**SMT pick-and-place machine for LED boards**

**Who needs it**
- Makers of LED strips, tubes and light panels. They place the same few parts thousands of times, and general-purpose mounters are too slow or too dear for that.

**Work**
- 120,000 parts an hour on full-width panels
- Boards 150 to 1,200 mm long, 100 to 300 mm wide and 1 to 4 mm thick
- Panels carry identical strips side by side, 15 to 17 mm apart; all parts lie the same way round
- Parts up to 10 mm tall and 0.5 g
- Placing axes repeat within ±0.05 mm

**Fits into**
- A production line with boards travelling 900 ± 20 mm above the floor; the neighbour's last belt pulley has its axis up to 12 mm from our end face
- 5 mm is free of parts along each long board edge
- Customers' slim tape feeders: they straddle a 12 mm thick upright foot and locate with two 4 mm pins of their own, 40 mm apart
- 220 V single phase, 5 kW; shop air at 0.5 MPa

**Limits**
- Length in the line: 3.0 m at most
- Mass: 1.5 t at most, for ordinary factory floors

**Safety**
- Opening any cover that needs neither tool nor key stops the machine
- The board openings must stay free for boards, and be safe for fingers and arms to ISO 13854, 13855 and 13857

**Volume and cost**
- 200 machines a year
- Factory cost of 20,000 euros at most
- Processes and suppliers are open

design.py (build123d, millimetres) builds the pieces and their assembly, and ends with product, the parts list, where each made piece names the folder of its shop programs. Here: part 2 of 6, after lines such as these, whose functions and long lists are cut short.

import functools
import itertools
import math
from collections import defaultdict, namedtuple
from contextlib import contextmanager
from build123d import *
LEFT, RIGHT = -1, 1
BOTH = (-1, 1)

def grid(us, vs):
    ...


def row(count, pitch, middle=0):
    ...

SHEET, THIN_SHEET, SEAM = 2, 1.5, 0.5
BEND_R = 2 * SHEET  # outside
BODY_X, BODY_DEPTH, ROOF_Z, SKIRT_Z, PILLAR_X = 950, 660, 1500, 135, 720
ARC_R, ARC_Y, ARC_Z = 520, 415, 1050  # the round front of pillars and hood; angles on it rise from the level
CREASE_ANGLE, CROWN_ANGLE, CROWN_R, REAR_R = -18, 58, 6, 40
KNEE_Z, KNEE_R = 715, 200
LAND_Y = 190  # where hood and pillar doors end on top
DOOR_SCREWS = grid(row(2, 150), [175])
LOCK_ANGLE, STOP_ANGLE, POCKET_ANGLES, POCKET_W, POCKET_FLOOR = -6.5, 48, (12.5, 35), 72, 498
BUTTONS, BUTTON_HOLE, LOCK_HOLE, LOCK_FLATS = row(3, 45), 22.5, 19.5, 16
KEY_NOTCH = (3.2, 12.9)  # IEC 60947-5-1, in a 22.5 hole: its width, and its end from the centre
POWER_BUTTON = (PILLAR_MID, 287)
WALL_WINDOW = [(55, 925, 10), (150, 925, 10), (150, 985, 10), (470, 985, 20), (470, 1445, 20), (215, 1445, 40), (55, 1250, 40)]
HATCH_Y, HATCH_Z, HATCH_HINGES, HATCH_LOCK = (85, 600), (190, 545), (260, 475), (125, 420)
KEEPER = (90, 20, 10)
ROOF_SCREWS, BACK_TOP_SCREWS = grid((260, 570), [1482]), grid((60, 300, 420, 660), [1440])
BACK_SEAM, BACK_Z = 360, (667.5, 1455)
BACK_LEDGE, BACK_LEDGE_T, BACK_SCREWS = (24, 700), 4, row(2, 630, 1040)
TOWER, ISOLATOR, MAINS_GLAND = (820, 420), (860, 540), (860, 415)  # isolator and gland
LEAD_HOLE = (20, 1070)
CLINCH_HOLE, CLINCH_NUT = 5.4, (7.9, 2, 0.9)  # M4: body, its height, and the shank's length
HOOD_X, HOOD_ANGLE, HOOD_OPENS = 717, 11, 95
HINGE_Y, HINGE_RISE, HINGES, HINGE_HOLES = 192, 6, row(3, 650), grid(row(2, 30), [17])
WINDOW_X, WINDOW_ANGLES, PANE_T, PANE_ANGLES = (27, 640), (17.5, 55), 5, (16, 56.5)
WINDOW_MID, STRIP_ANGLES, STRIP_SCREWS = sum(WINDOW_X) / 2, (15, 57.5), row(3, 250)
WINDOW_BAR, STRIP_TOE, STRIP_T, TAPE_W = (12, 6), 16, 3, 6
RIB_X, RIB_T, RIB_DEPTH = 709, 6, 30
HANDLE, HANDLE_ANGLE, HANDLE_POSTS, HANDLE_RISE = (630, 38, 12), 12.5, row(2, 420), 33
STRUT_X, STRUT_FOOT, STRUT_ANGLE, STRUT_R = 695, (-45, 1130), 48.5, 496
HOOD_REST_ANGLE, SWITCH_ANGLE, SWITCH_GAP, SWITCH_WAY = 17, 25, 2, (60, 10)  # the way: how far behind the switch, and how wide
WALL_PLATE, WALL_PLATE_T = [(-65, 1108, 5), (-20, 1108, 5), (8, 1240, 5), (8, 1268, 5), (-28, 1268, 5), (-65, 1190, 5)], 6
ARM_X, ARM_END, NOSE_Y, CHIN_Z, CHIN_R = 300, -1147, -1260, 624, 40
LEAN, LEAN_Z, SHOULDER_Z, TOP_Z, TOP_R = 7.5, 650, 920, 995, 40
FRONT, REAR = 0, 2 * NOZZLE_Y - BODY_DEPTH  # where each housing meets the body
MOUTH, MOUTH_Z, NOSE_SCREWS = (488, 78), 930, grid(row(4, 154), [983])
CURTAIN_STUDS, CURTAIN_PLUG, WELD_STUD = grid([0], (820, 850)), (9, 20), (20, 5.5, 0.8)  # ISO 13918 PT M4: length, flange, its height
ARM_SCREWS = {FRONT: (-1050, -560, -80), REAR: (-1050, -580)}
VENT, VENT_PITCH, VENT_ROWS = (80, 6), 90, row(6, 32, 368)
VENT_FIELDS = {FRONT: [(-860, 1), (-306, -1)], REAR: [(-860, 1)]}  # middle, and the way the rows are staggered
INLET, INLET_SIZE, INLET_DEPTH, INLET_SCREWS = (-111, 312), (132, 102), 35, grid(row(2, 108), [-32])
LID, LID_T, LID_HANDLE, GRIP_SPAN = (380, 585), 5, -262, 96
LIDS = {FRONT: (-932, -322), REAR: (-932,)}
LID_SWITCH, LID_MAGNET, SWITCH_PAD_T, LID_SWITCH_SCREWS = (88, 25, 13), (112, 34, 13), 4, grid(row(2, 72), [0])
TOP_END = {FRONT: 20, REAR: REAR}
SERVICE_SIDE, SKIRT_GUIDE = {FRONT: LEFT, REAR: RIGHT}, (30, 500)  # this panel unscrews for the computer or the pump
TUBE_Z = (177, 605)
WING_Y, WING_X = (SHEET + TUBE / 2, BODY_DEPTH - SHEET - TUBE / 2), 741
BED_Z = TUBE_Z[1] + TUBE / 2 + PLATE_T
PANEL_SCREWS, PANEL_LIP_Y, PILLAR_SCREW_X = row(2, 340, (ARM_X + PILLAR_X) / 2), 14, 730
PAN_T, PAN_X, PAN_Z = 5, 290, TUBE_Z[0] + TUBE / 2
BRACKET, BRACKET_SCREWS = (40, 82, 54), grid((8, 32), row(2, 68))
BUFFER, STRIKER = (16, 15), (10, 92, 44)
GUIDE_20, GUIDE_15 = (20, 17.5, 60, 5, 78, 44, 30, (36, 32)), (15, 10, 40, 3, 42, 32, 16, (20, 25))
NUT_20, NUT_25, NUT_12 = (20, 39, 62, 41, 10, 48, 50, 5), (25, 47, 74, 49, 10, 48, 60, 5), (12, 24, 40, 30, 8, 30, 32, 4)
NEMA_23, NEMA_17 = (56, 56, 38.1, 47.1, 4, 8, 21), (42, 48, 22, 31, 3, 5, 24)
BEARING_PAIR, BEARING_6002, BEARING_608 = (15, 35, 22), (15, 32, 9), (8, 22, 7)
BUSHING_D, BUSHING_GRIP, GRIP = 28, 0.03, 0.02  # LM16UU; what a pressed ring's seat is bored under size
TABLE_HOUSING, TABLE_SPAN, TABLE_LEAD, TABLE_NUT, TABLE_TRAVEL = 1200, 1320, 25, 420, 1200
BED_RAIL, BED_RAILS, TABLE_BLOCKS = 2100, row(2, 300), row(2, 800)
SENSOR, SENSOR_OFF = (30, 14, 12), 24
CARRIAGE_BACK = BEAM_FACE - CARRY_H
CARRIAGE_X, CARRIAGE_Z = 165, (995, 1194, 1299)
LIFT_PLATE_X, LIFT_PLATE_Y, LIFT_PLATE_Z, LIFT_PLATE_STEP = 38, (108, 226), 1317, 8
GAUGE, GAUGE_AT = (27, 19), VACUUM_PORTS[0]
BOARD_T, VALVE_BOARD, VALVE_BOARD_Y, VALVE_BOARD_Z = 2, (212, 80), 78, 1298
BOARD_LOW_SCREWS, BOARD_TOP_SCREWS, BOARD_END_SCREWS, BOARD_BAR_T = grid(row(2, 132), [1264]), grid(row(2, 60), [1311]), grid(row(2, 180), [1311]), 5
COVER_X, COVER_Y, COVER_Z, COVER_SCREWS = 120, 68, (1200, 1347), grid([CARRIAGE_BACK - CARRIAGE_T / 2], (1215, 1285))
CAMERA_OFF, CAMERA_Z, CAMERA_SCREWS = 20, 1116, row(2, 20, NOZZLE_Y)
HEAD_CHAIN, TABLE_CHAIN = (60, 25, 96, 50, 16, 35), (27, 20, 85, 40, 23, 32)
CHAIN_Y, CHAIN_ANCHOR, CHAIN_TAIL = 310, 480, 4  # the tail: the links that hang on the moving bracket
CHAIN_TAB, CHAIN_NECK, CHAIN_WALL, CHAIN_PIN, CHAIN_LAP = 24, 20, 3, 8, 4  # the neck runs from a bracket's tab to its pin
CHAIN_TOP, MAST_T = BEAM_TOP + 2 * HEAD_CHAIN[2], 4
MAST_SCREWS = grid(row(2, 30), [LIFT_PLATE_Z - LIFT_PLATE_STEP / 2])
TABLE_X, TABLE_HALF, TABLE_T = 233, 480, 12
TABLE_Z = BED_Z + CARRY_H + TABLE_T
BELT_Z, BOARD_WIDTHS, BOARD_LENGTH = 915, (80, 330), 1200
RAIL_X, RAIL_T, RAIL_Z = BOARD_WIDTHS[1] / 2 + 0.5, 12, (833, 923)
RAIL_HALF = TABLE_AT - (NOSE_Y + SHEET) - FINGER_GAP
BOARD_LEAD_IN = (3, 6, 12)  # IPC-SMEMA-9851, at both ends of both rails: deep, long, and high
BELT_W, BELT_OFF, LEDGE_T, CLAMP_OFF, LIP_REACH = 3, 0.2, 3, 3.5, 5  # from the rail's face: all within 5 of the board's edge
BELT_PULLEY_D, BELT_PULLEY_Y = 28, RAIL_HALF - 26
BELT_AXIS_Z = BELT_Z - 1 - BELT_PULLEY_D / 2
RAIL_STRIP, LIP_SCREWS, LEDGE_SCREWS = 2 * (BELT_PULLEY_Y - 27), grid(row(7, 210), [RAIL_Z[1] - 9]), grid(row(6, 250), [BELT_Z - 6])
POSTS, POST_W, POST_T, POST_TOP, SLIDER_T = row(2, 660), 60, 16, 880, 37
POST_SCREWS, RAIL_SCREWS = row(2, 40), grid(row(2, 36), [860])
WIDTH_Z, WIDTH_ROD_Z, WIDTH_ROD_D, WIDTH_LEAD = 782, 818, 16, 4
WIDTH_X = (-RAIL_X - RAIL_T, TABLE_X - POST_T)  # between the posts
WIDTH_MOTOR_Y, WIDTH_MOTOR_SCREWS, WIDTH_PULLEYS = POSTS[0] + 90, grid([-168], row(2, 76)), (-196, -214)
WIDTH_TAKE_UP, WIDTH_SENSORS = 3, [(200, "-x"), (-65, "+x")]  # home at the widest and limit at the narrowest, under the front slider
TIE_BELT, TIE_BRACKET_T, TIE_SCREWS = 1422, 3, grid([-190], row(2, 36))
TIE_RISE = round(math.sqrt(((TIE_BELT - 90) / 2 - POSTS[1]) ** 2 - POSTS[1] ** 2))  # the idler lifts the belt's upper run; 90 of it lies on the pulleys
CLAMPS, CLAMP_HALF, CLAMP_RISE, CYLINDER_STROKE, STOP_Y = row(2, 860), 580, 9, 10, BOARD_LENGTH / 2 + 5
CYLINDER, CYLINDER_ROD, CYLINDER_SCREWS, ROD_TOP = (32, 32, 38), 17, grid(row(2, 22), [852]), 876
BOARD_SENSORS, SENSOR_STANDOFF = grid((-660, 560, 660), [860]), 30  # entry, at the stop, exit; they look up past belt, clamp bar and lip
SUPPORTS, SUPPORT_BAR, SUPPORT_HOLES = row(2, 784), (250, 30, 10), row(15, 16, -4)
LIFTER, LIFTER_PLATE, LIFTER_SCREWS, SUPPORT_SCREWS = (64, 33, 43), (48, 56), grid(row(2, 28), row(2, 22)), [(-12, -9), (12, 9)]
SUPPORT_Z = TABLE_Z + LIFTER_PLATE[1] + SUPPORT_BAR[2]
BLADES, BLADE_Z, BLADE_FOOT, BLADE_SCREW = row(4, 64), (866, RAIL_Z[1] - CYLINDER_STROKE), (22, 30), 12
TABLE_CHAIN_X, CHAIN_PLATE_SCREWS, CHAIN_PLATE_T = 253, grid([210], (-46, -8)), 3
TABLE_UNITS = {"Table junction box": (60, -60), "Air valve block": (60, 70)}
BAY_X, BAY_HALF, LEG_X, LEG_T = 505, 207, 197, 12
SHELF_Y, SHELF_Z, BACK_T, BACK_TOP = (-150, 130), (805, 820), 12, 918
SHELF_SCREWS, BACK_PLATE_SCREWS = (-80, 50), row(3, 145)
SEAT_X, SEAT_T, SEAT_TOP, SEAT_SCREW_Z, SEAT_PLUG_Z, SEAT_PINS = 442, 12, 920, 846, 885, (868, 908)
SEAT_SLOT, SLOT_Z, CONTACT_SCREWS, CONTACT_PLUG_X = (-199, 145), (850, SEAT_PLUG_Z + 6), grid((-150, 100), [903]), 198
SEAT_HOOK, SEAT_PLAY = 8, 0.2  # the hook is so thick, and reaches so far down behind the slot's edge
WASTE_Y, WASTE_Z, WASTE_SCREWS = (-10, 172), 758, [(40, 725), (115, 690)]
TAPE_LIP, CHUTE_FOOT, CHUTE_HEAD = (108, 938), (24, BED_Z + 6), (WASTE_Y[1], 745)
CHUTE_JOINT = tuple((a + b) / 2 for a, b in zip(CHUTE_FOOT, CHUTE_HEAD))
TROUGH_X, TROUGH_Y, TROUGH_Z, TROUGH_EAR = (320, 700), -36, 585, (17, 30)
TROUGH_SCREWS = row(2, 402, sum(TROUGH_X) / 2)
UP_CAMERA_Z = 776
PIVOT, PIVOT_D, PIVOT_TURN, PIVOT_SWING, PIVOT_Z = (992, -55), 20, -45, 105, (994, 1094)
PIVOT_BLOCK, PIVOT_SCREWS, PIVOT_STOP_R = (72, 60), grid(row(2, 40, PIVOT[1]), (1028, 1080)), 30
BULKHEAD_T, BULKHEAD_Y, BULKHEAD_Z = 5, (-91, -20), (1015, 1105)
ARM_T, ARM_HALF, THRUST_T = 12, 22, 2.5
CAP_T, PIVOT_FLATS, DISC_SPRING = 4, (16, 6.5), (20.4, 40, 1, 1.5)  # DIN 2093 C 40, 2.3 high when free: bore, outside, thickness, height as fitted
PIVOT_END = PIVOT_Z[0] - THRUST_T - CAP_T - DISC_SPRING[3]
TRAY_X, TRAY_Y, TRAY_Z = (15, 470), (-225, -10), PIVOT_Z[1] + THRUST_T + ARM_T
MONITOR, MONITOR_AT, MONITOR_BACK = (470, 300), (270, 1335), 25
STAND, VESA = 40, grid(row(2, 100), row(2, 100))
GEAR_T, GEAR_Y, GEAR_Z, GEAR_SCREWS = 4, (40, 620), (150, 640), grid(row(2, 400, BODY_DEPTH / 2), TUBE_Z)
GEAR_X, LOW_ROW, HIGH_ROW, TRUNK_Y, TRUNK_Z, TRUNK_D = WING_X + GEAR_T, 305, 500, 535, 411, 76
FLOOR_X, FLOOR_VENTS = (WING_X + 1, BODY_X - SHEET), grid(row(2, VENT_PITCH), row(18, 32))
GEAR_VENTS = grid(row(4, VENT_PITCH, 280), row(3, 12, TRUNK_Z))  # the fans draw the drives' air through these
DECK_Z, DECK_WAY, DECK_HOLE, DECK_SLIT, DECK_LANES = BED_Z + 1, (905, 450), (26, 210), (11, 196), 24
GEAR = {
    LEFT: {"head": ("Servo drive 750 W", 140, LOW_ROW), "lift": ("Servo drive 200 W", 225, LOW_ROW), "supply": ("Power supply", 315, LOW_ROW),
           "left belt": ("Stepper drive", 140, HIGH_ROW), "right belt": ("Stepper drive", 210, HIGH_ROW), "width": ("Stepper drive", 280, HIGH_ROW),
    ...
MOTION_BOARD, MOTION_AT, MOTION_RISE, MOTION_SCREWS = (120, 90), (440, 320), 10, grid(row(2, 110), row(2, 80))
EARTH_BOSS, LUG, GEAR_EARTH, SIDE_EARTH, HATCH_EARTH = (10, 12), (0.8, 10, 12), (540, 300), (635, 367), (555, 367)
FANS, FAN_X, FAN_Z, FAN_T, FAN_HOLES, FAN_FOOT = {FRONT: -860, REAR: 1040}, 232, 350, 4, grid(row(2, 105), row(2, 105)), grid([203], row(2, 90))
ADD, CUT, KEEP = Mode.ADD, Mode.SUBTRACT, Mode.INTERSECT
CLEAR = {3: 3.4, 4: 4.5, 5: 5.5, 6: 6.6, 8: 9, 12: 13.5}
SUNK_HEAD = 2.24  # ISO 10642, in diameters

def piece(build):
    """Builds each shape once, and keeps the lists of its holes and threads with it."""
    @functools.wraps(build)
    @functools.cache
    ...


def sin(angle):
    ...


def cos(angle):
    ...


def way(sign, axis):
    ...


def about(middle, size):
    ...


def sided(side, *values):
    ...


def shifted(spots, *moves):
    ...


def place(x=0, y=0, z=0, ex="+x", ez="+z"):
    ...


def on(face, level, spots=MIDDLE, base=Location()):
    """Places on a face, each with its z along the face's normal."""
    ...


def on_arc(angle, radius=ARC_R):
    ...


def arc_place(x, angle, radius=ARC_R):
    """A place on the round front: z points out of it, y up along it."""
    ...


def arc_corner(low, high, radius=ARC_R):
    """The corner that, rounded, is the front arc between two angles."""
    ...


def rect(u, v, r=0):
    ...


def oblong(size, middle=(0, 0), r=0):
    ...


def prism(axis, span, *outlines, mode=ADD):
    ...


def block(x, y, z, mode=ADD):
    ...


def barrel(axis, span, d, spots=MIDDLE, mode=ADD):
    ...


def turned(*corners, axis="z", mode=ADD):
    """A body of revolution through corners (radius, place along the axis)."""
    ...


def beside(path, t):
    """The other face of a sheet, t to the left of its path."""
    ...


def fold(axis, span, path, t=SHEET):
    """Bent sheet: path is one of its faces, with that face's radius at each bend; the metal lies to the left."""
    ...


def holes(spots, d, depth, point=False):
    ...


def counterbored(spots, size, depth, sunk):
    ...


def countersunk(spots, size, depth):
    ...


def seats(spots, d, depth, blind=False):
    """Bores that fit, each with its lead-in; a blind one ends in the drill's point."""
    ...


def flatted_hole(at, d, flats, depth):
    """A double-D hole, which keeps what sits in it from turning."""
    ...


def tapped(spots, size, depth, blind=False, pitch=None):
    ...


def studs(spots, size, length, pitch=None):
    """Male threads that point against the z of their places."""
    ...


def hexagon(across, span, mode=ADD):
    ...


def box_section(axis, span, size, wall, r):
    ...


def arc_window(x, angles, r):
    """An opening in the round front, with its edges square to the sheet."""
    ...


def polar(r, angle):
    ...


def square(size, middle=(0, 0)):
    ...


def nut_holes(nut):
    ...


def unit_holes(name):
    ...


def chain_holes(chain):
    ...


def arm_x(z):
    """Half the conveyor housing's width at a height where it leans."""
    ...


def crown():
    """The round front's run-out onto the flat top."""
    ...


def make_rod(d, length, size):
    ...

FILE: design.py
@piece
def make_valve_board():
    with BuildPart() as board:
        prism("z", (0, BOARD_T), oblong(VALVE_BOARD, r=2))
        holes(on("+z", BOARD_T, shifted(BOARD_LOW_SCREWS + BOARD_TOP_SCREWS + BOARD_END_SCREWS, (0, -VALVE_BOARD_Z))), 3.2, BOARD_T)
    return board.part


@piece
def make_board_bar():
    """Backs the valve board along its row of plugs."""
    back, ears = LIFT_PLATE_Y[0], BOARD_TOP_SCREWS + BOARD_END_SCREWS
    (end, level), span = max(ears), (back - BOARD_BAR_T, back)
    with BuildPart() as bar:
        prism("y", span, rect((-end - 6, end + 6), (level - 12, level - 2), 2))
        prism("y", span, *(rect(about(x, 12), (level - 8, level + 6), 2) for x, _ in ears))
        holes(on("+y", back, BOARD_TOP_SCREWS), CLEAR[3], BOARD_BAR_T)
        tapped(on("+y", back, BOARD_END_SCREWS), 3, BOARD_BAR_T)
    return bar.part


@piece
def make_head_cover():
    (bottom, top), t, r = COVER_Z, THIN_SHEET, 2 * THIN_SHEET
    with BuildPart() as cover:
        fold("z", (bottom, top - 10), [(-COVER_X, CARRIAGE_BACK + 2), (-COVER_X, COVER_Y, r), (COVER_X, COVER_Y, r), (COVER_X, CARRIAGE_BACK + 2)], t)
        fold("x", (r + 1 - COVER_X, COVER_X - r - 1), [(CARRIAGE_BACK + 2, top), (COVER_Y, top, 6), (COVER_Y, bottom)], t)
        for side in BOTH:
            holes(on(way(side, "x"), side * COVER_X, COVER_SCREWS), CLEAR[4], t)
        prism("y", (COVER_Y, COVER_Y + t), oblong((GAUGE[0] + 2,) * 2, GAUGE_AT, 2), mode=CUT)
    return cover.part


@piece
def make_chain_mast():
    y = LIFT_PLATE_Y[1]
    with BuildPart() as mast:
        fold("x", about(0, 48), [(CHAIN_Y + HEAD_CHAIN[0] / 2, CHAIN_TOP), (y, CHAIN_TOP, 2 * MAST_T), (y, CARRIAGE_Z[2])], MAST_T)
        holes(on("+y", y + MAST_T, MAST_SCREWS), CLEAR[4], MAST_T)
        tapped(on("+z", CHAIN_TOP, shifted(chain_holes(HEAD_CHAIN), (CHAIN_TAB / 2, CHAIN_Y))), 4, MAST_T)
    return mast.part


# =====================================================================================================================
# Table and conveyor
def table_block_holes():
    return shifted(grid(row(2, GUIDE_20[7][1]), row(2, GUIDE_20[7][0])), *grid(BED_RAILS, TABLE_BLOCKS))


def table_nut_holes():
    return [(v, TABLE_NUT + u) for u, v in BRACKET_SCREWS]


def table_post_holes():
    return shifted(grid([0], POST_SCREWS), *grid((WIDTH_X[0] - POST_T / 2, WIDTH_X[1] + POST_T / 2), POSTS))


@piece
def make_table():
    top = functools.partial(on, "+z", TABLE_Z)
    span = (TABLE_Z - TABLE_T, TABLE_Z)
    with BuildPart() as table:
        prism("z", span, oblong((2 * TABLE_X, 2 * TABLE_HALF), r=10))
        prism("z", span, *(oblong((220, 150), (0, y), 30) for y in row(2, 430)), mode=CUT)
        holes(top(table_block_holes()), CLEAR[5], TABLE_T)
        holes(top(table_nut_holes() + table_post_holes()), CLEAR[6], TABLE_T)
        holes(top(shifted(LIFTER_SCREWS, *grid([0], SUPPORTS))), CLEAR[4], TABLE_T)
        tapped(top(shifted(WIDTH_MOTOR_SCREWS, (0, WIDTH_MOTOR_Y)) + CHAIN_PLATE_SCREWS + TIE_SCREWS), 4, TABLE_T)
        tapped(top([(x, POSTS[0]) for x, _ in WIDTH_SENSORS]), 3, TABLE_T)
        for name, spot in TABLE_UNITS.items():
            tapped(top(shifted(unit_holes(name), spot)), 4, TABLE_T)
    return table.part


@piece
def make_chain_plate():
    t, top = CHAIN_PLATE_T, BED_Z + 2 * TABLE_CHAIN[2]
    with BuildPart() as plate:
        fold("y", (-56, 2), [(200, TABLE_Z), (TABLE_X - t, TABLE_Z, 2 * t), (TABLE_X - t, top - t, t), (TABLE_CHAIN_X + TABLE_CHAIN[0] / 2, top - t)], t)
        holes(on("+z", TABLE_Z + t, CHAIN_PLATE_SCREWS), CLEAR[4], t)
        tapped(on("+z", top, chain_holes(TABLE_CHAIN), place(TABLE_CHAIN_X, 0, 0, "+y")), 3, t)
    return plate.part


@piece
def make_rail_post():
    """x = 0 is its inner face, which takes the guide rod and the width screw's bearing."""
    face = functools.partial(on, "+x", 0)
    with BuildPart() as post:
        prism("x", (-POST_T, 0), [(-POST_W / 2, TABLE_Z), (POST_W / 2, TABLE_Z), (POST_W / 2, POST_TOP, 5), (-POST_W / 2, POST_TOP, 5)])
        seats(face([(0, WIDTH_Z)]), *BEARING_608[1:])
        holes(face([(0, WIDTH_Z)]), 18, POST_T)
        holes(face([(0, WIDTH_ROD_Z)]), CLEAR[6], POST_T)
        tapped(face(RAIL_SCREWS), 5, POST_T)
        tapped(on("-z", TABLE_Z, grid([-POST_T / 2], POST_SCREWS)), 6, 15, True)
    return post.part


@piece
def make_rail_slider():
    face = functools.partial(on, "-x", 0)
    with BuildPart() as slider:
        prism("x", (0, SLIDER_T), rect(about(0, POST_W - 8), (WIDTH_Z - 20, POST_TOP - 8), 5))
        seats(face([(0, WIDTH_Z)]), NUT_12[1], SLIDER_T)
        seats(face([(0, WIDTH_ROD_Z)]), BUSHING_D - BUSHING_GRIP, SLIDER_T)
        tapped(face(shifted(nut_holes(NUT_12), (0, WIDTH_Z))), 4, 10, True)
        tapped(face(RAIL_SCREWS), 5, 14, True)
    return slider.part


def make_width_rod():
    return make_rod(WIDTH_ROD_D, WIDTH_X[1] - WIDTH_X[0], 6)


@piece
def make_width_motor_bracket():
    """It slides on its slots to tension the width belt."""
    x = WIDTH_X[0] - POST_T
    with BuildPart() as bracket:
        fold("y", about(0, 96), [(x, WIDTH_Z + 36), (x, TABLE_Z, 6), (x + 40, TABLE_Z)], 3)
        holes(on("-x", x, [(0, WIDTH_Z)]), NEMA_23[2] + 0.4, 3)
        holes(on("-x", x, square(NEMA_23[3], (0, WIDTH_Z))), CLEAR[4], 3)
        prism("z", (TABLE_Z, TABLE_Z + 3), *(oblong((CLEAR[4], CLEAR[4] + 2 * WIDTH_TAKE_UP), spot, CLEAR[4] / 2) for spot in WIDTH_MOTOR_SCREWS), mode=CUT)
    return bracket.part


@piece
def make_tie_bracket():
    """The tie belt goes on with its idler at the foot of the slot; the idler is then pushed up and locked."""
    x, t, axis = WIDTH_PULLEYS[1] + 2, TIE_BRACKET_T, WIDTH_Z + TIE_RISE
    with BuildPart() as bracket:
        fold("y", about(0, 56), [(x, axis + 22), (x, TABLE_Z, 2 * t), (x + 32, TABLE_Z)], t)
        prism("x", (x, x + t), rect(about(0, CLEAR[6]), (WIDTH_Z - 4, axis + 14), CLEAR[6] / 2), mode=CUT)
        holes(on("-z", TABLE_Z, TIE_SCREWS), CLEAR[4], t)
    return bracket.part


@piece
def make_support_bar():
    """Lies across the table on a guided cylinder; the blades are screwed to any of its threads, to suit the board's width."""
    *size, thick = SUPPORT_BAR
    with BuildPart() as bar:
        prism("z", (-thick, 0), oblong(size))
        countersunk(on("+z", 0, SUPPORT_SCREWS), 4, thick)
        tapped(on("+z", 0, grid(SUPPORT_HOLES, [0])), 4, thick)
    return bar.part


@piece
def make_support_blade():
    """Rises after the clamps and carries the board's whole length. Those in the way of a narrower setting of the rails are taken out first."""
    (low, top), (reach, width), half = BLADE_Z, BLADE_FOOT, CLAMP_HALF
    side = [(SUPPORTS[1] - width / 2, low, 8), (SUPPORTS[1] - width / 2, SUPPORT_Z), (SUPPORTS[1] + width / 2, SUPPORT_Z), (SUPPORTS[1] + width / 2, low, 8),
            (half, low, 3), (half, top - 8, 3), (half - 40, top, 20)]
    with BuildPart() as blade:
        fold("y", (-half, half), [(0, top), (0, SUPPORT_Z, 2 * THIN_SHEET), (reach, SUPPORT_Z)], THIN_SHEET)
        prism("x", (0, reach), side + [(-y, *rest) for y, *rest in reversed(side)], mode=KEEP)
        holes(on("-z", SUPPORT_Z, grid([BLADE_SCREW], SUPPORTS)), CLEAR[4], THIN_SHEET)
    return blade.part


def cylinder_places(side):
    return [*CLAMPS, STOP_Y] if side == LEFT else CLAMPS


def board_lead_in(side, end):
    deep, long, _ = BOARD_LEAD_IN
    return (side * (RAIL_X + deep), end * RAIL_HALF), (side * RAIL_X, end * (RAIL_HALF - long))


@piece
def make_conveyor_rail(side):
    """The left one is fixed and carries the board stop and the board sensors."""
    inner = functools.partial(on, way(-side, "x"), side * RAIL_X)
    motor = (-BELT_PULLEY_Y, BELT_AXIS_Z)
    with BuildPart() as rail:
        prism("y", (-RAIL_HALF, RAIL_HALF), rect(sided(side, RAIL_X, RAIL_X + RAIL_T), RAIL_Z, 2))
        for end in BOTH:
            prism("z", (RAIL_Z[1] - BOARD_LEAD_IN[2], RAIL_Z[1]), [*board_lead_in(side, end), (side * RAIL_X, end * RAIL_HALF)], mode=CUT)
        holes(inner([motor]), NEMA_17[2] + 0.5, RAIL_T)
        counterbored(inner(square(NEMA_17[3], motor)), 3, RAIL_T, 4)
        tapped(inner([(BELT_PULLEY_Y, BELT_AXIS_Z)]), 6, RAIL_T)
        holes(inner(shifted(RAIL_SCREWS, *grid(POSTS, [0]))), CLEAR[5], RAIL_T)
        tapped(inner(LEDGE_SCREWS), 3, RAIL_T)
        tapped(inner(shifted(CYLINDER_SCREWS, *grid(cylinder_places(side), [0]))), 4, RAIL_T)
        if side == LEFT:
            tapped(inner(BOARD_SENSORS), 3, RAIL_T)
        tapped(on(way(side, "x"), side * (RAIL_X + RAIL_T), LIP_SCREWS), 3, 7.5, True)
    return rail.part


@piece
def make_belt_ledge():
    with BuildPart() as ledge:
        block((0, LEDGE_T), about(0, RAIL_STRIP), about(LEDGE_SCREWS[0][1], 10))
        countersunk(on("+x", LEDGE_T, LEDGE_SCREWS), 3, LEDGE_T)
    return ledge.part


@piece
def make_rail_lip():
    """The board's top face is pressed against it, whatever the board's thickness. It is screwed on from the side,
    so that an idle nozzle that comes down on it uses only half of its give."""
    t, top = THIN_SHEET, RAIL_Z[1]
    with BuildPart() as lip:
        fold("y", about(0, RAIL_STRIP), [(-RAIL_T, top - 16), (-RAIL_T, top, t), (LIP_REACH, top)], t)
        holes(on("+x", -RAIL_T, LIP_SCREWS), CLEAR[3], t)
    return lip.part


@piece
def make_clamp_bar():
    with BuildPart() as bar:
        fold("y", (-CLAMP_HALF, CLAMP_HALF), [(CLAMP_OFF, RAIL_Z[1] - CLAMP_RISE), (CLAMP_OFF, ROD_TOP, 3), (25, ROD_TOP)], THIN_SHEET)
        holes(on("-z", ROD_TOP, grid([CYLINDER_ROD], CLAMPS)), CLEAR[4], THIN_SHEET)
    return bar.part


@piece
def make_stop_pin():
    height = BELT_Z - 4 - ROD_TOP
    with BuildPart() as pin:
        turned((0, 0), (5, 0), (5, height - 0.5), (4.5, height), (0, height))
        counterbored(on("+z", height), 4, height, 12)
    return pin.part


# =====================================================================================================================
# Feeder bays
@piece
def make_shelf_leg(stock=0):
    """stock: what its top edge has before it is milled."""
    face, top = functools.partial(on, "+x", LEG_T / 2), SHELF_Z[0]
    with BuildPart() as leg:
        prism("x", about(0, LEG_T), [(28, BED_Z), (SHELF_Y[1], BED_Z), (SHELF_Y[1], top + stock), (-110, top + stock), (-110, top - 30, 5), (28, top - 40, 10)])
        holes(face(WASTE_SCREWS), CLEAR[4], LEG_T)
        holes(face(grid(CAMERA_SCREWS, [UP_CAMERA_Z])), CLEAR[3], LEG_T)
        tapped(on("+z", top, grid([0], SHELF_SCREWS)), 5, 13, True)
    return leg.part


@piece
def make_feeder_shelf():
    """Its wide holes let it be set 1 each way, to bring the pick line under the nozzles."""
    thick = SHELF_Z[1] - SHELF_Z[0]
    with BuildPart() as shelf:
        prism("z", SHELF_Z, rect((-BAY_HALF, BAY_HALF), SHELF_Y, 4))
        for d, depth in ((7, thick), (12, 6)):
            holes(on("+z", SHELF_Z[1], grid((-LEG_X, LEG_X), SHELF_SCREWS)), d, depth)
        holes(on("+z", SHELF_Z[1], grid(BACK_PLATE_SCREWS, [SHELF_Y[1] - BACK_T / 2])), CLEAR[5], thick)
    return shelf.part


@piece
def make_feeder_back():
    """The seats hook into its slot at any pitch; the feeders' plugs reach the contact strip through it."""
    with BuildPart() as back:
        block((-BAY_HALF, BAY_HALF), about(0, BACK_T), (SHELF_Z[1], BACK_TOP))
        prism("y", about(0, BACK_T), rect(SEAT_SLOT, SLOT_Z, 6), mode=CUT)
        tapped(on("+y", BACK_T / 2, CONTACT_SCREWS), 4, BACK_T)
        tapped(on("-z", SHELF_Z[1], grid(BACK_PLATE_SCREWS, [0])), 5, 13, True)
    return back.part


@piece
def make_feeder_seat():
    """A tape feeder straddles its foot, latches in the notch, and finds two pin holes and its plug's way in the upright. The shelf sets it in z
    and its hook in y; in x it is set under the head's camera, and locked from the front by a screw that squeezes the back plate against the hook."""
    rear, base, neck = SHELF_Y[1], SHELF_Z[1], SLOT_Z[0] + 4
    front, back, face, top = SHELF_Y[0] + 10, rear - BACK_T - SEAT_PLAY, rear - BACK_T - 14, base + 14
    hook = [(back, neck, 3.5), (rear, neck, 3.5), (rear, SLOT_Z[0] - SEAT_HOOK), (rear + SEAT_HOOK, SLOT_Z[0] - SEAT_HOOK, 2),
            (rear + SEAT_HOOK, neck + SEAT_HOOK, 4), (back, neck + SEAT_HOOK, 3.5)]
    with BuildPart() as seat:
        prism("x", about(0, SEAT_T), [(front, base), (back, base), *hook, (back, SEAT_TOP), (face + 4, SEAT_TOP), (face, SEAT_TOP - 4), (face, top, 3.5),
                                      (front + 34, top), (front + 34, top - 5, 3.5), (front + 20, top - 5, 3.5), (front + 20, top), (front + 6, top), (front, top - 6)])
        tapped(on("-y", face, [(0, SEAT_SCREW_Z)]), 5, back - face)
        holes(on("-y", face, [(0, SEAT_PLUG_Z)]), 8.5, back - face)
        seats(on("-y", face, grid([0], SEAT_PINS)), 4, back - face)
    return seat.part


@piece
def make_waste_box():
    half, (front, back), foot = LEG_X - LEG_T / 2, WASTE_Y, BED_Z + SHEET
    with BuildPart() as box:
        fold("y", (front + BEND_R + 1, back), [(half, foot), (half, WASTE_Z, BEND_R), (-half, WASTE_Z, BEND_R), (-half, foot)])
        fold("x", (BEND_R + 1 - half, half - BEND_R - 1), [(back, WASTE_Z), (front, WASTE_Z, BEND_R), (front, foot)])
        prism("y", (front, front + SHEET), rect((24 - half, half - 24), (foot - 10, WASTE_Z - 15), 3), mode=CUT)
        block((-half, half), (SHELF_Y[1] - 10, back), (WASTE_Z - BEND_R - 1, WASTE_Z), CUT)  # the tape's way in
        for side in BOTH:
            holes(on(way(side, "x"), side * half, WASTE_SCREWS), CLINCH_HOLE, SHEET)
    return box.part


@piece
def make_waste_chute():
    half = LEG_X - LEG_T / 2 - SHEET
    with BuildPart() as chute:
        fold("x", (-half, half), [CHUTE_FOOT, CHUTE_JOINT])
    return chute.part


@piece
def make_tape_guide():
    """Turns the spent tape of all lanes down behind the feeder base, and forward onto the chute."""
    half = LEG_X - LEG_T / 2 - SHEET
    with BuildPart() as guide:
        fold("x", (-half, half), [CHUTE_JOINT, (*CHUTE_HEAD, 45), (CHUTE_HEAD[0], TAPE_LIP[1], 45), TAPE_LIP])
    return guide.part


@piece
def make_waste_trough():
    """An ear at each end is screwed to the frame, through the lower panel."""
    (near, far), (reach, height), gap = TROUGH_X, TROUGH_EAR, BEND_R + 1
    half, ears = (far - near) / 2, about(TUBE_Z[1], height)
    front = [(-half, TROUGH_Y, BEND_R), (half, TROUGH_Y, BEND_R)]
    with BuildPart() as trough:
        fold("z", (ears[1], BED_Z), [(-half, 0), *front, (half, 0)])
        block((-half, half), (-gap - 1, 0), (ears[1], ears[1] + gap), CUT)  # bend relief
        fold("z", ears, [(-half - reach, -SHEET), (-half, -SHEET, SHEET), *front, (half, -SHEET, SHEET), (half + reach, -SHEET)])
        fold("x", (gap - half, half - gap), [(TROUGH_Y, BED_Z), (TROUGH_Y, TROUGH_Z, BEND_R), (0, TROUGH_Z)])
        holes(on("-y", -SHEET, grid([x - near - half for x in TROUGH_SCREWS], TUBE_Z[1:])), CLEAR[5], SHEET)
    return trough.part


# =====================================================================================================================
# Conveyor housings
@piece
def make_arm_side(side, arm):
    path = [(side * ARM_X, SKIRT_Z), (side * ARM_X, LEAN_Z, BEND_R), (side * arm_x(SHOULDER_Z), SHOULDER_Z)]
    slots = [oblong(VENT, (y + turn * (k % 2 - 0.5) * VENT_PITCH / 2, z), VENT[1] / 2)
             for middle, turn in VENT_FIELDS[arm] for k, z in enumerate(reversed(VENT_ROWS)) for y in row(4, VENT_PITCH, middle)]
    with BuildPart() as panel:
        fold("y", (NOSE_Y + SHEET, arm), path[::side])
        prism("x", (-ARM_X, ARM_X), [(ARM_END + SHEET, SKIRT_Z), (arm, SKIRT_Z), (arm, TOP_Z), (NOSE_Y + SHEET, TOP_Z),
                                     (NOSE_Y + SHEET, CHIN_Z + SHEET, CHIN_R - SHEET), (ARM_END + SHEET, CHIN_Z + SHEET)], mode=KEEP)
        prism("x", (-ARM_X, ARM_X), *slots, mode=CUT)
        holes(on(way(side, "x"), side * ARM_X, grid(ARM_SCREWS[arm], TUBE_Z)), CLEAR[5], SHEET)
    return panel.part


@piece
def make_arm_end(arm):
    span = (ARM_END, ARM_END + SHEET)
    with BuildPart() as panel:
        prism("y", span, rect((-ARM_X, ARM_X), (SKIRT_Z, CHIN_Z + SHEET)))
        if arm == FRONT:
            prism("y", span, oblong(INLET_SIZE, INLET, 6), mode=CUT)
    return panel.part


@piece
def make_inlet_pocket():
    (w, h), back = (INLET_SIZE[0] / 2 + SHEET, INLET_SIZE[1] / 2 + SHEET), INLET_DEPTH
    with BuildPart() as pocket:
        fold("z", (BEND_R + SEAM - h, h - BEND_R - SEAM), [(w, 0), (w, back, BEND_R), (-w, back, BEND_R), (-w, 0)])
        fold("x", (BEND_R + SEAM - w, w - BEND_R - SEAM), [(0, -h), (back, -h, BEND_R), (back, h, BEND_R), (0, h)])
        holes(on("+y", back), 22, SHEET)
        holes(on("+y", back, INLET_SCREWS), CLEAR[4], SHEET)
    return pocket.part


def top_path(drop):
    return [(arm_x(drop), drop), (arm_x(TOP_Z), TOP_Z, TOP_R), (-arm_x(TOP_Z), TOP_Z, TOP_R), (-arm_x(drop), drop)]

@piece
def make_nose():
    with BuildPart() as nose:
        fold("x", (-ARM_X, ARM_X), [(NOSE_Y, TOP_Z), (NOSE_Y, CHIN_Z, CHIN_R), (ARM_END, CHIN_Z)])
        prism("y", (NOSE_Y, ARM_END), [(ARM_X, CHIN_Z), *top_path(LEAN_Z), (-ARM_X, CHIN_Z)], mode=KEEP)
        prism("y", (NOSE_Y, NOSE_Y + SHEET), oblong(MOUTH, (0, MOUTH_Z), MOUTH[1] / 2), mode=CUT)
        holes(on("-y", NOSE_Y, NOSE_SCREWS), CLEAR[4], SHEET)
    return nose.part


@piece
def make_arm_top(arm):
    with BuildPart() as top:
        fold("y", (NOSE_Y + SHEET, TOP_END[arm]), top_path(SHOULDER_Z))
        prism("z", (TOP_Z - SHEET, TOP_Z), *(oblong(LID, (0, y), 10) for y in LIDS[arm]), mode=CUT)
    return top.part


@piece
def make_top_bar():
    span = (NOSE_Y + SHEET, NOSE_Y + SHEET + 5)
    with BuildPart() as bar:
        prism("y", span, beside(top_path(SHOULDER_Z), SHEET))
        block((-ARM_X, ARM_X), span, (LEAN_Z, MOUTH_Z + MOUTH[1] / 2 + 2), CUT)
        tapped(on("-y", span[0], NOSE_SCREWS), 4, 5)
    return bar.part


@piece
def make_lid_ledge():
    with BuildPart() as ledge:
        prism("z", (-THIN_SHEET, 0), oblong((30, LID[1] - 20), r=3))
    return ledge.part


@piece
def make_skirt_guide():
    """Reaches down behind the side panel and keeps it flush with the top.."""
    with BuildPart() as guide:
        prism("z", (-SHEET, 0), oblong(SKIRT_GUIDE, r=3))
    return guide.part


@piece
def make_lid():
    with BuildPart() as lid:
        prism("z", (0, LID_T), oblong((LID[0] - 2, LID[1] - 2), r=9))
        holes(on("+z", LID_T, grid(row(2, GRIP_SPAN), [LID_HANDLE])), CLEAR[5], LID_T)
    return lid.part


@piece
def make_switch_pad():
    """Welded under the top at a lid's handle end."""
    with BuildPart() as pad:
        prism("z", (-SWITCH_PAD_T, 0), oblong((LID_SWITCH[0], 16), r=2))
        tapped(on("-z", -SWITCH_PAD_T, LID_SWITCH_SCREWS), 4, SWITCH_PAD_T)
    return pad.part


# =====================================================================================================================
# Body covers
SKIRT_PATH = [tuple((arc_place(0, CREASE_ANGLE) * Pos(0, -SHEET, 0)).position)[1:], (0, KNEE_Z, KNEE_R), (0, SKIRT_Z)]
BACK_PATH = [(BODY_DEPTH, SKIRT_Z), (BODY_DEPTH, ROOF_Z, REAR_R), (LAND_Y + SEAM, ROOF_Z)]
PILLAR_OUTLINE = [(0, SKIRT_Z), *BACK_PATH[:2], crown(), arc_corner(CREASE_ANGLE, CROWN_ANGLE), *SKIRT_PATH[:2]]
POCKET_ANGLE = sum(POCKET_ANGLES) / 2
HOOD_REST = on_arc(HOOD_REST_ANGLE, ARC_R - SHEET - RIB_DEPTH - BUFFER[0] / 2)
STRUT_HEAD = on_arc(STRUT_ANGLE, STRUT_R)
SWITCH_R = ARC_R - SHEET - RIB_DEPTH - SWITCH_GAP - SENSOR[0] / 2  # the hood switch looks at the rib's inner edge
HOOD_SWITCH, SWITCH_HOLE = on_arc(SWITCH_ANGLE, SWITCH_R), on_arc(SWITCH_ANGLE, SWITCH_R - SWITCH_WAY[0])
WALL_THREADS = ((STRUT_FOOT, 6), (HOOD_REST, 5), (HOOD_SWITCH, 3))


def hatch_hinge_holes(leaf):
    return [(HATCH_Y[1] + leaf * v, z + u) for z in HATCH_HINGES for u, v in HINGE_HOLES]


def hood_hinge_holes(leaf):
    return [(x + u, HINGE_Y + leaf * v) for x in HINGES for u, v in HINGE_HOLES]


@piece
def make_lower_panel():
    face = SKIRT_Z, BED_Z + SHEET
    with BuildPart() as panel:
        fold("x", (ARM_X + SEAM, PILLAR_X - SEAM), [(PANEL_LIP_Y + 9, face[1]), (0, face[1], BEND_R), (0, face[0])])
        holes(on("-y", 0, grid(PANEL_SCREWS, TUBE_Z[:1]) + grid(TROUGH_SCREWS, TUBE_Z[1:])), CLEAR[5], SHEET)
        holes(on("+z", face[1], grid(PANEL_SCREWS, [PANEL_LIP_Y])), CLEAR[5], SHEET)
    return panel.part


@piece
def make_pillar_side(side):
    span, face = sided(side, BODY_X - SHEET, BODY_X), functools.partial(on, way(side, "x"), side * BODY_X)
    with BuildPart() as plate:
        prism("x", span, PILLAR_OUTLINE)
        prism("x", span, rect(HATCH_Y, HATCH_Z, 6), mode=CUT)
        holes(face(hatch_hinge_holes(1)), CLINCH_HOLE, SHEET)
        if side == RIGHT:
            holes(face(PIVOT_SCREWS), CLEAR[6], SHEET)
            holes(face([LEAD_HOLE]), 20.5, SHEET)
    return plate.part


@piece
def make_pillar_wall():
    """The inner wall: beam, drag chain, cables and the end of an overrunning head pass through its window."""
    face = functools.partial(on, "+x", SHEET / 2)
    rim = [(BODY_DEPTH, BED_Z), *PILLAR_OUTLINE[2:], (0, BED_Z)]
    with BuildPart() as wall:
        prism("x", about(0, SHEET), beside(rim, SHEET))
        prism("x", about(0, SHEET), WALL_WINDOW, mode=CUT)
        holes(face(ROOF_SCREWS), CLINCH_HOLE, SHEET)
        holes(face([SWITCH_HOLE]), SWITCH_WAY[1], SHEET)
        for spot, size in WALL_THREADS:
            holes(face([spot]), CLEAR[size], SHEET)
    return wall.part


@piece
def make_wall_plate():
    """Behind the inner wall."""
    with BuildPart() as plate:
        prism("x", about(0, WALL_PLATE_T), WALL_PLATE)
        for spot, size in WALL_THREADS:
            tapped(on("+x", WALL_PLATE_T / 2, [spot]), size, WALL_PLATE_T)
    return plate.part


@piece
def make_pillar_floor():
    """Shuts the electric cabinet from below, and lets in the drives' cooling air.."""
    with BuildPart() as floor:
        prism("z", (0, SHEET), oblong((FLOOR_X[1] - FLOOR_X[0], BODY_DEPTH - 2 * SHEET)))
        prism("z", (0, SHEET), *(oblong(VENT, spot, VENT[1] / 2) for spot in FLOOR_VENTS), mode=CUT)
    return floor.part


@piece
def make_pillar_deck():
    """Shuts the electric cabinet from above."""
    with BuildPart() as deck:
        prism("z", about(0, SHEET), rect((PILLAR_X + SHEET, BODY_X - SHEET), (SHEET, BODY_DEPTH - SHEET)))
        prism("z", about(0, SHEET), oblong(DECK_HOLE, DECK_WAY, 3), mode=CUT)
    return deck.part


@piece
def make_pillar_skirt(side):
    with BuildPart() as skirt:
        fold("x", sided(side, PILLAR_X, BODY_X - SHEET), SKIRT_PATH)
        holes(on("-y", 0, grid([side * PILLAR_SCREW_X], TUBE_Z)), CLEAR[5], SHEET)
        if side == RIGHT:
            holes(on("-y", 0, [POWER_BUTTON]), BUTTON_HOLE, SHEET)
    return skirt.part


@piece
def make_pillar_back(side):
    """Top and back in one."""
    with BuildPart() as back:
        fold("x", sided(side, PILLAR_X, BODY_X - SHEET), BACK_PATH)
        holes(on("+y", BODY_DEPTH, grid([side * PILLAR_SCREW_X], TUBE_Z)), CLEAR[5], SHEET)
        if side == RIGHT:
            holes(on("+z", ROOF_Z, [TOWER]) + on("+y", BODY_DEPTH, [MAINS_GLAND]), 20.5, SHEET)
            holes(on("+y", BODY_DEPTH, [ISOLATOR]), BUTTON_HOLE, SHEET)
            block(about(ISOLATOR[0], KEY_NOTCH[0]), (BODY_DEPTH - SHEET, BODY_DEPTH), (ISOLATOR[1] - KEY_NOTCH[1], ISOLATOR[1]), CUT)
    return back.part


@piece
def make_pillar_door():
    """x = 0 is the middle between the pillar's walls."""
    half = (BODY_X - SHEET - PILLAR_X - SEAM) / 2
    with BuildPart() as door:
        fold("x", (-half, half), [(LAND_Y, ROOF_Z), crown(), arc_corner(CREASE_ANGLE, CROWN_ANGLE), on_arc(CREASE_ANGLE)])
        arc_window(about(0, POCKET_W), POCKET_ANGLES, 3)
        holes([arc_place(0, STOP_ANGLE)], BUTTON_HOLE, 2 * SHEET)
        flatted_hole(arc_place(0, LOCK_ANGLE), LOCK_HOLE, LOCK_FLATS + 0.3, 2 * SHEET)
        holes(on("+z", ROOF_Z, DOOR_SCREWS), CLEAR[4], SHEET)
    return door.part


@piece
def make_door_ledge():
    with BuildPart() as ledge:
        prism("z", (-4, 0), rect(about(0, BODY_X - PILLAR_X - 16), (LAND_Y - 26, LAND_Y + 20), 3))
        tapped(on("+z", 0, DOOR_SCREWS), 4, 4)
    return ledge.part


@piece
def make_button_pocket():
    """z = 0 is its floor; its walls end on the door's hollow side."""
    t, r, inside = THIN_SHEET, 2 * THIN_SHEET, ARC_R - SHEET
    w, h = POCKET_W / 2 + t, inside * sin((POCKET_ANGLES[1] - POCKET_ANGLES[0]) / 2) + t
    end = math.sqrt(inside ** 2 - h ** 2) - POCKET_FLOOR
    with BuildPart() as pocket:
        fold("y", (r + SEAM - h, h - r - SEAM), [(-w, 30), (-w, -t, r), (w, -t, r), (w, 30)], t)
        barrel("x", (-w, w), 2 * inside, [(0, -POCKET_FLOOR)], KEEP)
        fold("x", (r + SEAM - w, w - r - SEAM), [(-h, end), (-h, -t, r), (h, -t, r), (h, end)], t)
        holes(on("+z", 0, grid([0], BUTTONS)), BUTTON_HOLE, t)
    return pocket.part


@piece
def make_button_plate():
    with BuildPart() as plate:
        prism("z", (0, THIN_SHEET), oblong((48, 156), r=3))
        holes(on("+z", THIN_SHEET, grid([0], BUTTONS)), BUTTON_HOLE, THIN_SHEET)
    return plate.part


@piece
def make_keeper():
    with BuildPart() as keeper:
        block(about(0, KEEPER[0]), about(0, KEEPER[1]), (-KEEPER[2], 0))
    return keeper.part


@piece
def make_hatch():
    face = functools.partial(on, "+x", SHEET / 2)
    with BuildPart() as hatch:
        prism("x", about(0, SHEET), rect((HATCH_Y[0] + 3, HATCH_Y[1] - 3), (HATCH_Z[0] + 3, HATCH_Z[1] - 3), 4))
        holes(face(hatch_hinge_holes(-1)), CLINCH_HOLE, SHEET)
        flatted_hole(*face([HATCH_LOCK]), LOCK_HOLE, LOCK_FLATS + 0.3, SHEET)
    return hatch.part


@piece
def make_roof():
    front, back, half = HINGE_Y + SHEET, BODY_DEPTH - SHEET, PILLAR_X - BEND_R - 1
    with BuildPart() as roof:
        fold("x", (-half, half), [(back, ROOF_Z - 75), (back, ROOF_Z, REAR_R - SHEET), (front, ROOF_Z, BEND_R), (front, ROOF_Z - 40)])
        fold("y", (front + BEND_R + 2, back - REAR_R), [(PILLAR_X, ROOF_Z - 30), (PILLAR_X, ROOF_Z, BEND_R), (-PILLAR_X, ROOF_Z, BEND_R), (-PILLAR_X, ROOF_Z - 30)])
        holes(on("+z", ROOF_Z, hood_hinge_holes(1)), CLINCH_HOLE, SHEET)
        for side in BOTH:
            holes(on(way(side, "x"), side * PILLAR_X, ROOF_SCREWS), CLEAR[4], SHEET)
            holes(on("+y", back, [(side * x, z) for x, z in BACK_TOP_SCREWS]), CLINCH_HOLE, SHEET)
    return roof.part


@piece
def make_back_panel(side):
    """One of the middle two, round the rear conveyor housing. All four unscrew from behind."""
    span = (BODY_DEPTH - SHEET, BODY_DEPTH)
    screws_at = [*grid([BACK_SEAM - BACK_LEDGE[0] / 4], BACK_SCREWS), *(spot for spot in BACK_TOP_SCREWS if spot[0] < BACK_SEAM)]
    with BuildPart() as panel:
        block(sided(side, SEAM, BACK_SEAM - SEAM), span, BACK_Z)
        prism("y", span, beside(top_path(LEAN_Z), SHEET), mode=CUT)
        holes(on("+y", BODY_DEPTH, [(side * x, z) for x, z in screws_at]), CLEAR[4], SHEET)
    return panel.part


@piece
def make_outer_back_panel():
    """Turned over, it serves the other side."""
    screws_at = [*grid([PILLAR_X - BACK_LEDGE[0] * 3 / 4], BACK_SCREWS), *(spot for spot in BACK_TOP_SCREWS if spot[0] > BACK_SEAM)]
    with BuildPart() as panel:
        block((BACK_SEAM + SEAM, PILLAR_X - SEAM), about(0, SHEET), BACK_Z)
        holes(on("+y", SHEET / 2, screws_at), CLEAR[4], SHEET)
    return panel.part


@piece
def make_back_ledge():
    """Welded to a pillar's wall or to an outer back panel, it takes the next panel's screws.."""
    with BuildPart() as ledge:
        prism("z", about(0, BACK_LEDGE_T), oblong(BACK_LEDGE, r=2))
        tapped(on("+z", BACK_LEDGE_T / 2, grid([-BACK_LEDGE[0] / 4], row(2, BACK_SCREWS[1] - BACK_SCREWS[0]))), 4, BACK_LEDGE_T)
    return ledge.part


# =====================================================================================================================
# Hood
@piece
def make_hood():
    lip = arc_place(0, HOOD_ANGLE)
    corner, tip = [tuple((lip * Pos(0, -16, z)).position)[1:] for z in (0, -22)]
    with BuildPart() as hood:
        fold("x", (-HOOD_X, HOOD_X), [(LAND_Y, ROOF_Z - 20), (LAND_Y, ROOF_Z, BEND_R), crown(), arc_corner(HOOD_ANGLE, CROWN_ANGLE), (*corner, BEND_R), tip])
        for side in BOTH:
            arc_window(sided(side, *WINDOW_X)[::side], WINDOW_ANGLES, 15)
        holes([arc_place(x, HANDLE_ANGLE) for x in HANDLE_POSTS], CLEAR[5], 2 * SHEET)
        holes(on("+z", ROOF_Z, hood_hinge_holes(-1)), CLINCH_HOLE, SHEET)
    return hood.part


def arc_band(angles, outer, depth):
    (low, high), inner = angles, outer - depth
    return [on_arc(low, outer), arc_corner(low, high, outer), on_arc(high, outer), on_arc(high, inner), arc_corner(low, high, inner), on_arc(low, inner)]


@piece
def make_hood_rib():
    with BuildPart() as rib:
        prism("x", about(0, RIB_T), arc_band((HOOD_ANGLE, CROWN_ANGLE), ARC_R - SHEET, RIB_DEPTH))
        tapped(on("+x", RIB_T / 2, [STRUT_HEAD]), 6, RIB_T)
    return rib.part


@piece
def make_window():
    with BuildPart() as pane:
        prism("x", about(0, RIB_X - RIB_T / 2 - 2 * SEAM), arc_band(PANE_ANGLES, ARC_R - SHEET, PANE_T))
    return pane.part


@piece
def make_window_bar():
    """Stitch welded to the hood along the pane's edge.."""
    with BuildPart() as bar:
        block(about(0, WINDOW_X[1] - WINDOW_X[0]), about(0, WINDOW_BAR[0]), (-WINDOW_BAR[1], 0))
        tapped(on("-z", -WINDOW_BAR[1], grid(STRIP_SCREWS, [0])), 4, WINDOW_BAR[1])
    return bar.part


@piece
def make_window_strip():
    """Its heel is screwed to the bar and its toe holds the pane."""
    with BuildPart() as strip:
        prism("z", (-STRIP_T, 0), rect(about(0, WINDOW_X[1] - WINDOW_X[0]), (-WINDOW_BAR[0] / 2, STRIP_TOE), 2))
        holes(on("+z", 0, grid(STRIP_SCREWS, [0])), CLEAR[4], STRIP_T)
    return strip.part


@piece
def make_handle_bar():
    with BuildPart() as bar:
        prism("x", about(0, HANDLE[0]), rect(about(0, HANDLE[1]), (0, HANDLE[2]), 4))
        tapped(on("-z", 0, grid(HANDLE_POSTS, [0])), 5, 8, True)
    return bar.part


@piece
def make_handle_post():
    with BuildPart() as post:
        turned((0, 0), (10, 0), (10, HANDLE_RISE - 0.5), (9.5, HANDLE_RISE), (0, HANDLE_RISE))
        holes(on("+z", HANDLE_RISE), CLEAR[5], HANDLE_RISE)
    return post.part


# =====================================================================================================================
# Monitor arm
PIVOT_STOP = Pos(PIVOT[0] - PIVOT_STOP_R, PIVOT[1], PIVOT_Z[1])  # a screw's head between the arm's two horns


@piece
def make_bulkhead():
    """Welded across the right pillar, it takes the monitor arm's moment into both walls.."""
    side, (front, back) = BODY_X - SHEET, BULKHEAD_Y
    with BuildPart() as bulkhead:
        fold("z", BULKHEAD_Z, [(PILLAR_X + SHEET, front), (side, front, 2 * BULKHEAD_T), (side, back)], BULKHEAD_T)
        holes(on("+x", side, PIVOT_SCREWS), CLEAR[6], BULKHEAD_T)
    return bulkhead.part


@piece
def make_pivot_block():
    with BuildPart() as pivot:
        prism("z", PIVOT_Z, rect((BODY_X, BODY_X + PIVOT_BLOCK[0]), about(PIVOT[1], PIVOT_BLOCK[1]), 3))
        seats(on("+z", PIVOT_Z[1], [PIVOT]), PIVOT_D, PIVOT_Z[1] - PIVOT_Z[0])
        tapped(on("-x", BODY_X, PIVOT_SCREWS), 6, 14, True)
        tapped([PIVOT_STOP], 8, 14, True)
    return pivot.part


@piece
def make_pivot_pin():
    """Its flats turn the cap with it. The screw is tight on its end, and a disc spring keeps 950 N on the two thrust washers."""
    length, r, (flats, run) = TRAY_Z - PIVOT_END, (PIVOT_D - 0.06) / 2, PIVOT_FLATS
    with BuildPart() as pin:
        turned((0, -length), (r - 0.5, -length), (r, 0.5 - length), (r, 0), (0, 0))
        for side in BOTH:
            block(sided(side, flats / 2, r), about(0, PIVOT_D), (-length, run - length), CUT)
        tapped(on("-z", -length), 8, 18, True)
    return pin.part


@piece
def make_pivot_cap():
    with BuildPart() as cap:
        barrel("z", (0, CAP_T), DISC_SPRING[1] + 2)
        flatted_hole(Pos(0, 0, CAP_T), PIVOT_D + 0.3, PIVOT_FLATS[0] + 0.3, CAP_T)
    return cap.part


@piece
def make_pivot_washer(bore, thick):
    with BuildPart() as washer:
        turned(*rect((bore / 2, 20), (0, thick)))
    return washer.part


@piece
def make_monitor_arm():
    x, back, r = MONITOR_AT[0], MONITOR_BACK + 3 + STAND + 8, ARM_HALF
    head = math.degrees(math.asin(CAP_HEAD[8] / 2 / PIVOT_STOP_R))
    low, high, horn = 180 - PIVOT_TURN - PIVOT_SWING - head, 180 - PIVOT_TURN + head, PIVOT_STOP_R + 8
    with BuildPart() as arm:
        prism("z", (TRAY_Z - ARM_T, TRAY_Z), [(*polar(horn, high), 2), (50, -32, 60), (x - 120, -50, 30), (x - 50, -150, 10), (x + 35, -150, 10), (x + 35, back, 8),
                                              (x - 40, back, 20), (50, 36, 60), (*polar(horn, low), 2), polar(r, low),
                                              (*polar(r / cos((high - low) / 2), (low + high) / 2), r), polar(r, high)])
        seats(on("+z", TRAY_Z), PIVOT_D, ARM_T)
    return arm.part


@piece
def make_tray():
    (left, right), (front, back), rim, gap = TRAY_X, TRAY_Y, TRAY_Z + 15, BEND_R + SEAM
    with BuildPart() as tray:
        fold("y", (front + gap, back), [(left, rim), (left, TRAY_Z, BEND_R), (right, TRAY_Z, BEND_R), (right, rim)])
        fold("x", (left + gap, right - gap), [(front, rim), (front, TRAY_Z, BEND_R), (back, TRAY_Z)])
    return tray.part


@piece
def make_monitor_post():
    with BuildPart() as post:
        box_section("z", (TRAY_Z, MONITOR_AT[1] + 45), (STAND, STAND), 2, 4)
    return post.part


@piece
def make_monitor_plate():
    with BuildPart() as plate:
        prism("y", (0, 3), oblong((120, 120), r=8))
        holes(on("+y", 3, VESA), CLEAR[4], 3)  # VESA 100
    return plate.part


# =====================================================================================================================
# Electric cabinets
@piece
def make_gear_plate(side):
    span, face = sided(side, WING_X, GEAR_X), functools.partial(on, way(side, "x"), side * GEAR_X)
    with BuildPart() as plate:
        prism("x", span, rect(GEAR_Y, GEAR_Z, 5))
        holes(face([(TRUNK_Y, TRUNK_Z)]), TRUNK_D, GEAR_T)
        prism("x", span, *(oblong(VENT, spot, VENT[1] / 2) for spot in GEAR_VENTS), mode=CUT)
        holes(face(GEAR_SCREWS), CLEAR[5], GEAR_T)
        tapped(face([(y + u, z + v) for name, y, z in GEAR[side].values() for u, v in unit_holes(name)]), 4, GEAR_T)
        tapped(face(shifted(MOTION_SCREWS, MOTION_AT)), 3, GEAR_T)
    return plate.part


@piece
def make_motion_board():
    with BuildPart() as board:
        prism("z", (0, BOARD_T), oblong(MOTION_BOARD, r=2))
        holes(on("+z", BOARD_T, MOTION_SCREWS), 3.2, BOARD_T)
    return board.part


@piece
def make_fan_bracket():
    floor = PAN_Z + PAN_T
    with BuildPart() as bracket:
        fold("y", about(0, 130), [(FAN_X - 42, floor), (FAN_X, floor, 2 * FAN_T), (FAN_X, FAN_Z + 65)], FAN_T)
        holes(on("+x", FAN_X, [(0, FAN_Z)]), 114, FAN_T)
        tapped(on("+x", FAN_X, shifted(FAN_HOLES, (0, FAN_Z))), 4, FAN_T)
        holes(on("-z", floor, FAN_FOOT), CLEAR[4], FAN_T)
    return bracket.part


# =====================================================================================================================
CAP_HEAD = {3: 5.5, 4: 7, 5: 8.5, 6: 10, 8: 13, 12: 18}
LOCK_NUT = (24, 36, 12)
SOCKET = {3: 2.5, 4: 3, 5: 4, 6: 5, 8: 6, 10: 8, 12: 10}
PLUG = 10  # how far a motor's sockets stand out


@piece
def make_cap_screw(size, length):
    with BuildPart() as screw:
        barrel("z", (0, size), CAP_HEAD[size])
        barrel("z", (-length, 0), size)
        hexagon(SOCKET[size], (0.45 * size, size), CUT)
    return screw.part


@piece
def make_button_screw(size, length):
    r, h = 0.95 * size, 0.55 * size
    with BuildPart() as screw:
        turned((0, -length), (size / 2, -length), (size / 2, 0), (r, 0), (r, 0.15 * h), (0.85 * r, 0.55 * h), (0.45 * r, h), (0, h))
        hexagon(0.6 * size, (0.3 * h, h), CUT)
    return screw.part


@piece
def make_sunk_screw(size, length):
    """z = 0 is the top of its head."""
    r = SUNK_HEAD * size / 2
    with BuildPart() as screw:
        turned((0, -length), (size / 2, -length), (size / 2, size / 2 - r), (r, 0), (0, 0))
        hexagon(0.6 * size, (-0.4 * size, 0), CUT)
    return screw.part


@piece
def make_set_screw(size, length):
    with BuildPart() as screw:
        barrel("z", (-length, 0), size)
        hexagon(size / 2, (-0.4 * length, 0), CUT)
    return screw.part


@piece
def make_nut(size, across, height):
    with BuildPart() as nut:
        hexagon(across, (0, height))
        barrel("z", (0, height), size, mode=CUT)
    return nut.part


@piece
def make_earth_screw():
    """z = 0 is the face of its captive serrated washer."""
    with BuildPart() as screw:
        turned((0, 0), (5, 0), (5, 1), (CAP_HEAD[5] / 2, 1), (CAP_HEAD[5] / 2, 6), (0, 6))
        studs(on("+z", 0), 5, 9)
        hexagon(SOCKET[5], (3, 6), CUT)
    return screw.part


@piece
def make_standoff():
    with BuildPart() as standoff:
        hexagon(7, (0, SENSOR_STANDOFF))
        studs(on("+z", 0), 3, 8)
        tapped(on("+z", SENSOR_STANDOFF), 3, 10)
    return standoff.part


@piece
def make_disc_spring():
    """z = 0 is its rim."""
    bore, outside, thick, height = DISC_SPRING
    with BuildPart() as spring:
        turned((outside / 2, 0), (outside / 2, thick), (bore / 2, height), (bore / 2, height - thick))
    return spring.part


@piece
def make_clinch_nut():
    body, height, shank = CLINCH_NUT
    with BuildPart() as nut:
        turned((2, -shank), (CLINCH_HOLE / 2, -shank), (CLINCH_HOLE / 2, 0), (body / 2, 0), (body / 2, height), (2, height))
    return nut.part


@piece
def make_earth_boss():
    d, height = EARTH_BOSS
    with BuildPart() as boss:
        barrel("z", (0, height), d)
        barrel("z", (0, 1.5), d + 6)
        tapped(on("+z", height), 5, height - 2)
    return boss.part


@piece
def make_weld_stud():
    length, flange, height = WELD_STUD
    with BuildPart() as stud:
        barrel("z", (0, height), flange)
        studs(on("+z", length), 4, length - height)
    return stud.part


@piece
def make_ring_lug():
    """Its crimp barrel stands up beside the screw."""
    thick, reach, height = LUG
    with BuildPart() as lug:
        barrel("z", (0, thick), 10)
        block((0, reach), about(0, 5), (0, thick))
        barrel("z", (0, height), 6, [(reach, 0)])
        holes(on("+z", thick), 5.3, thick)
    return lug.part


@piece
def make_grommet(hole, wall):
    r = hole / 2
    with BuildPart() as grommet:
        turned((r - 2, 2), (r + 3, 2), (r + 3, 0), (r, 0), (r, -wall), (r + 0.8, -wall), (r - 0.5, -wall - 3), (r - 2, -wall - 3))
    return grommet.part
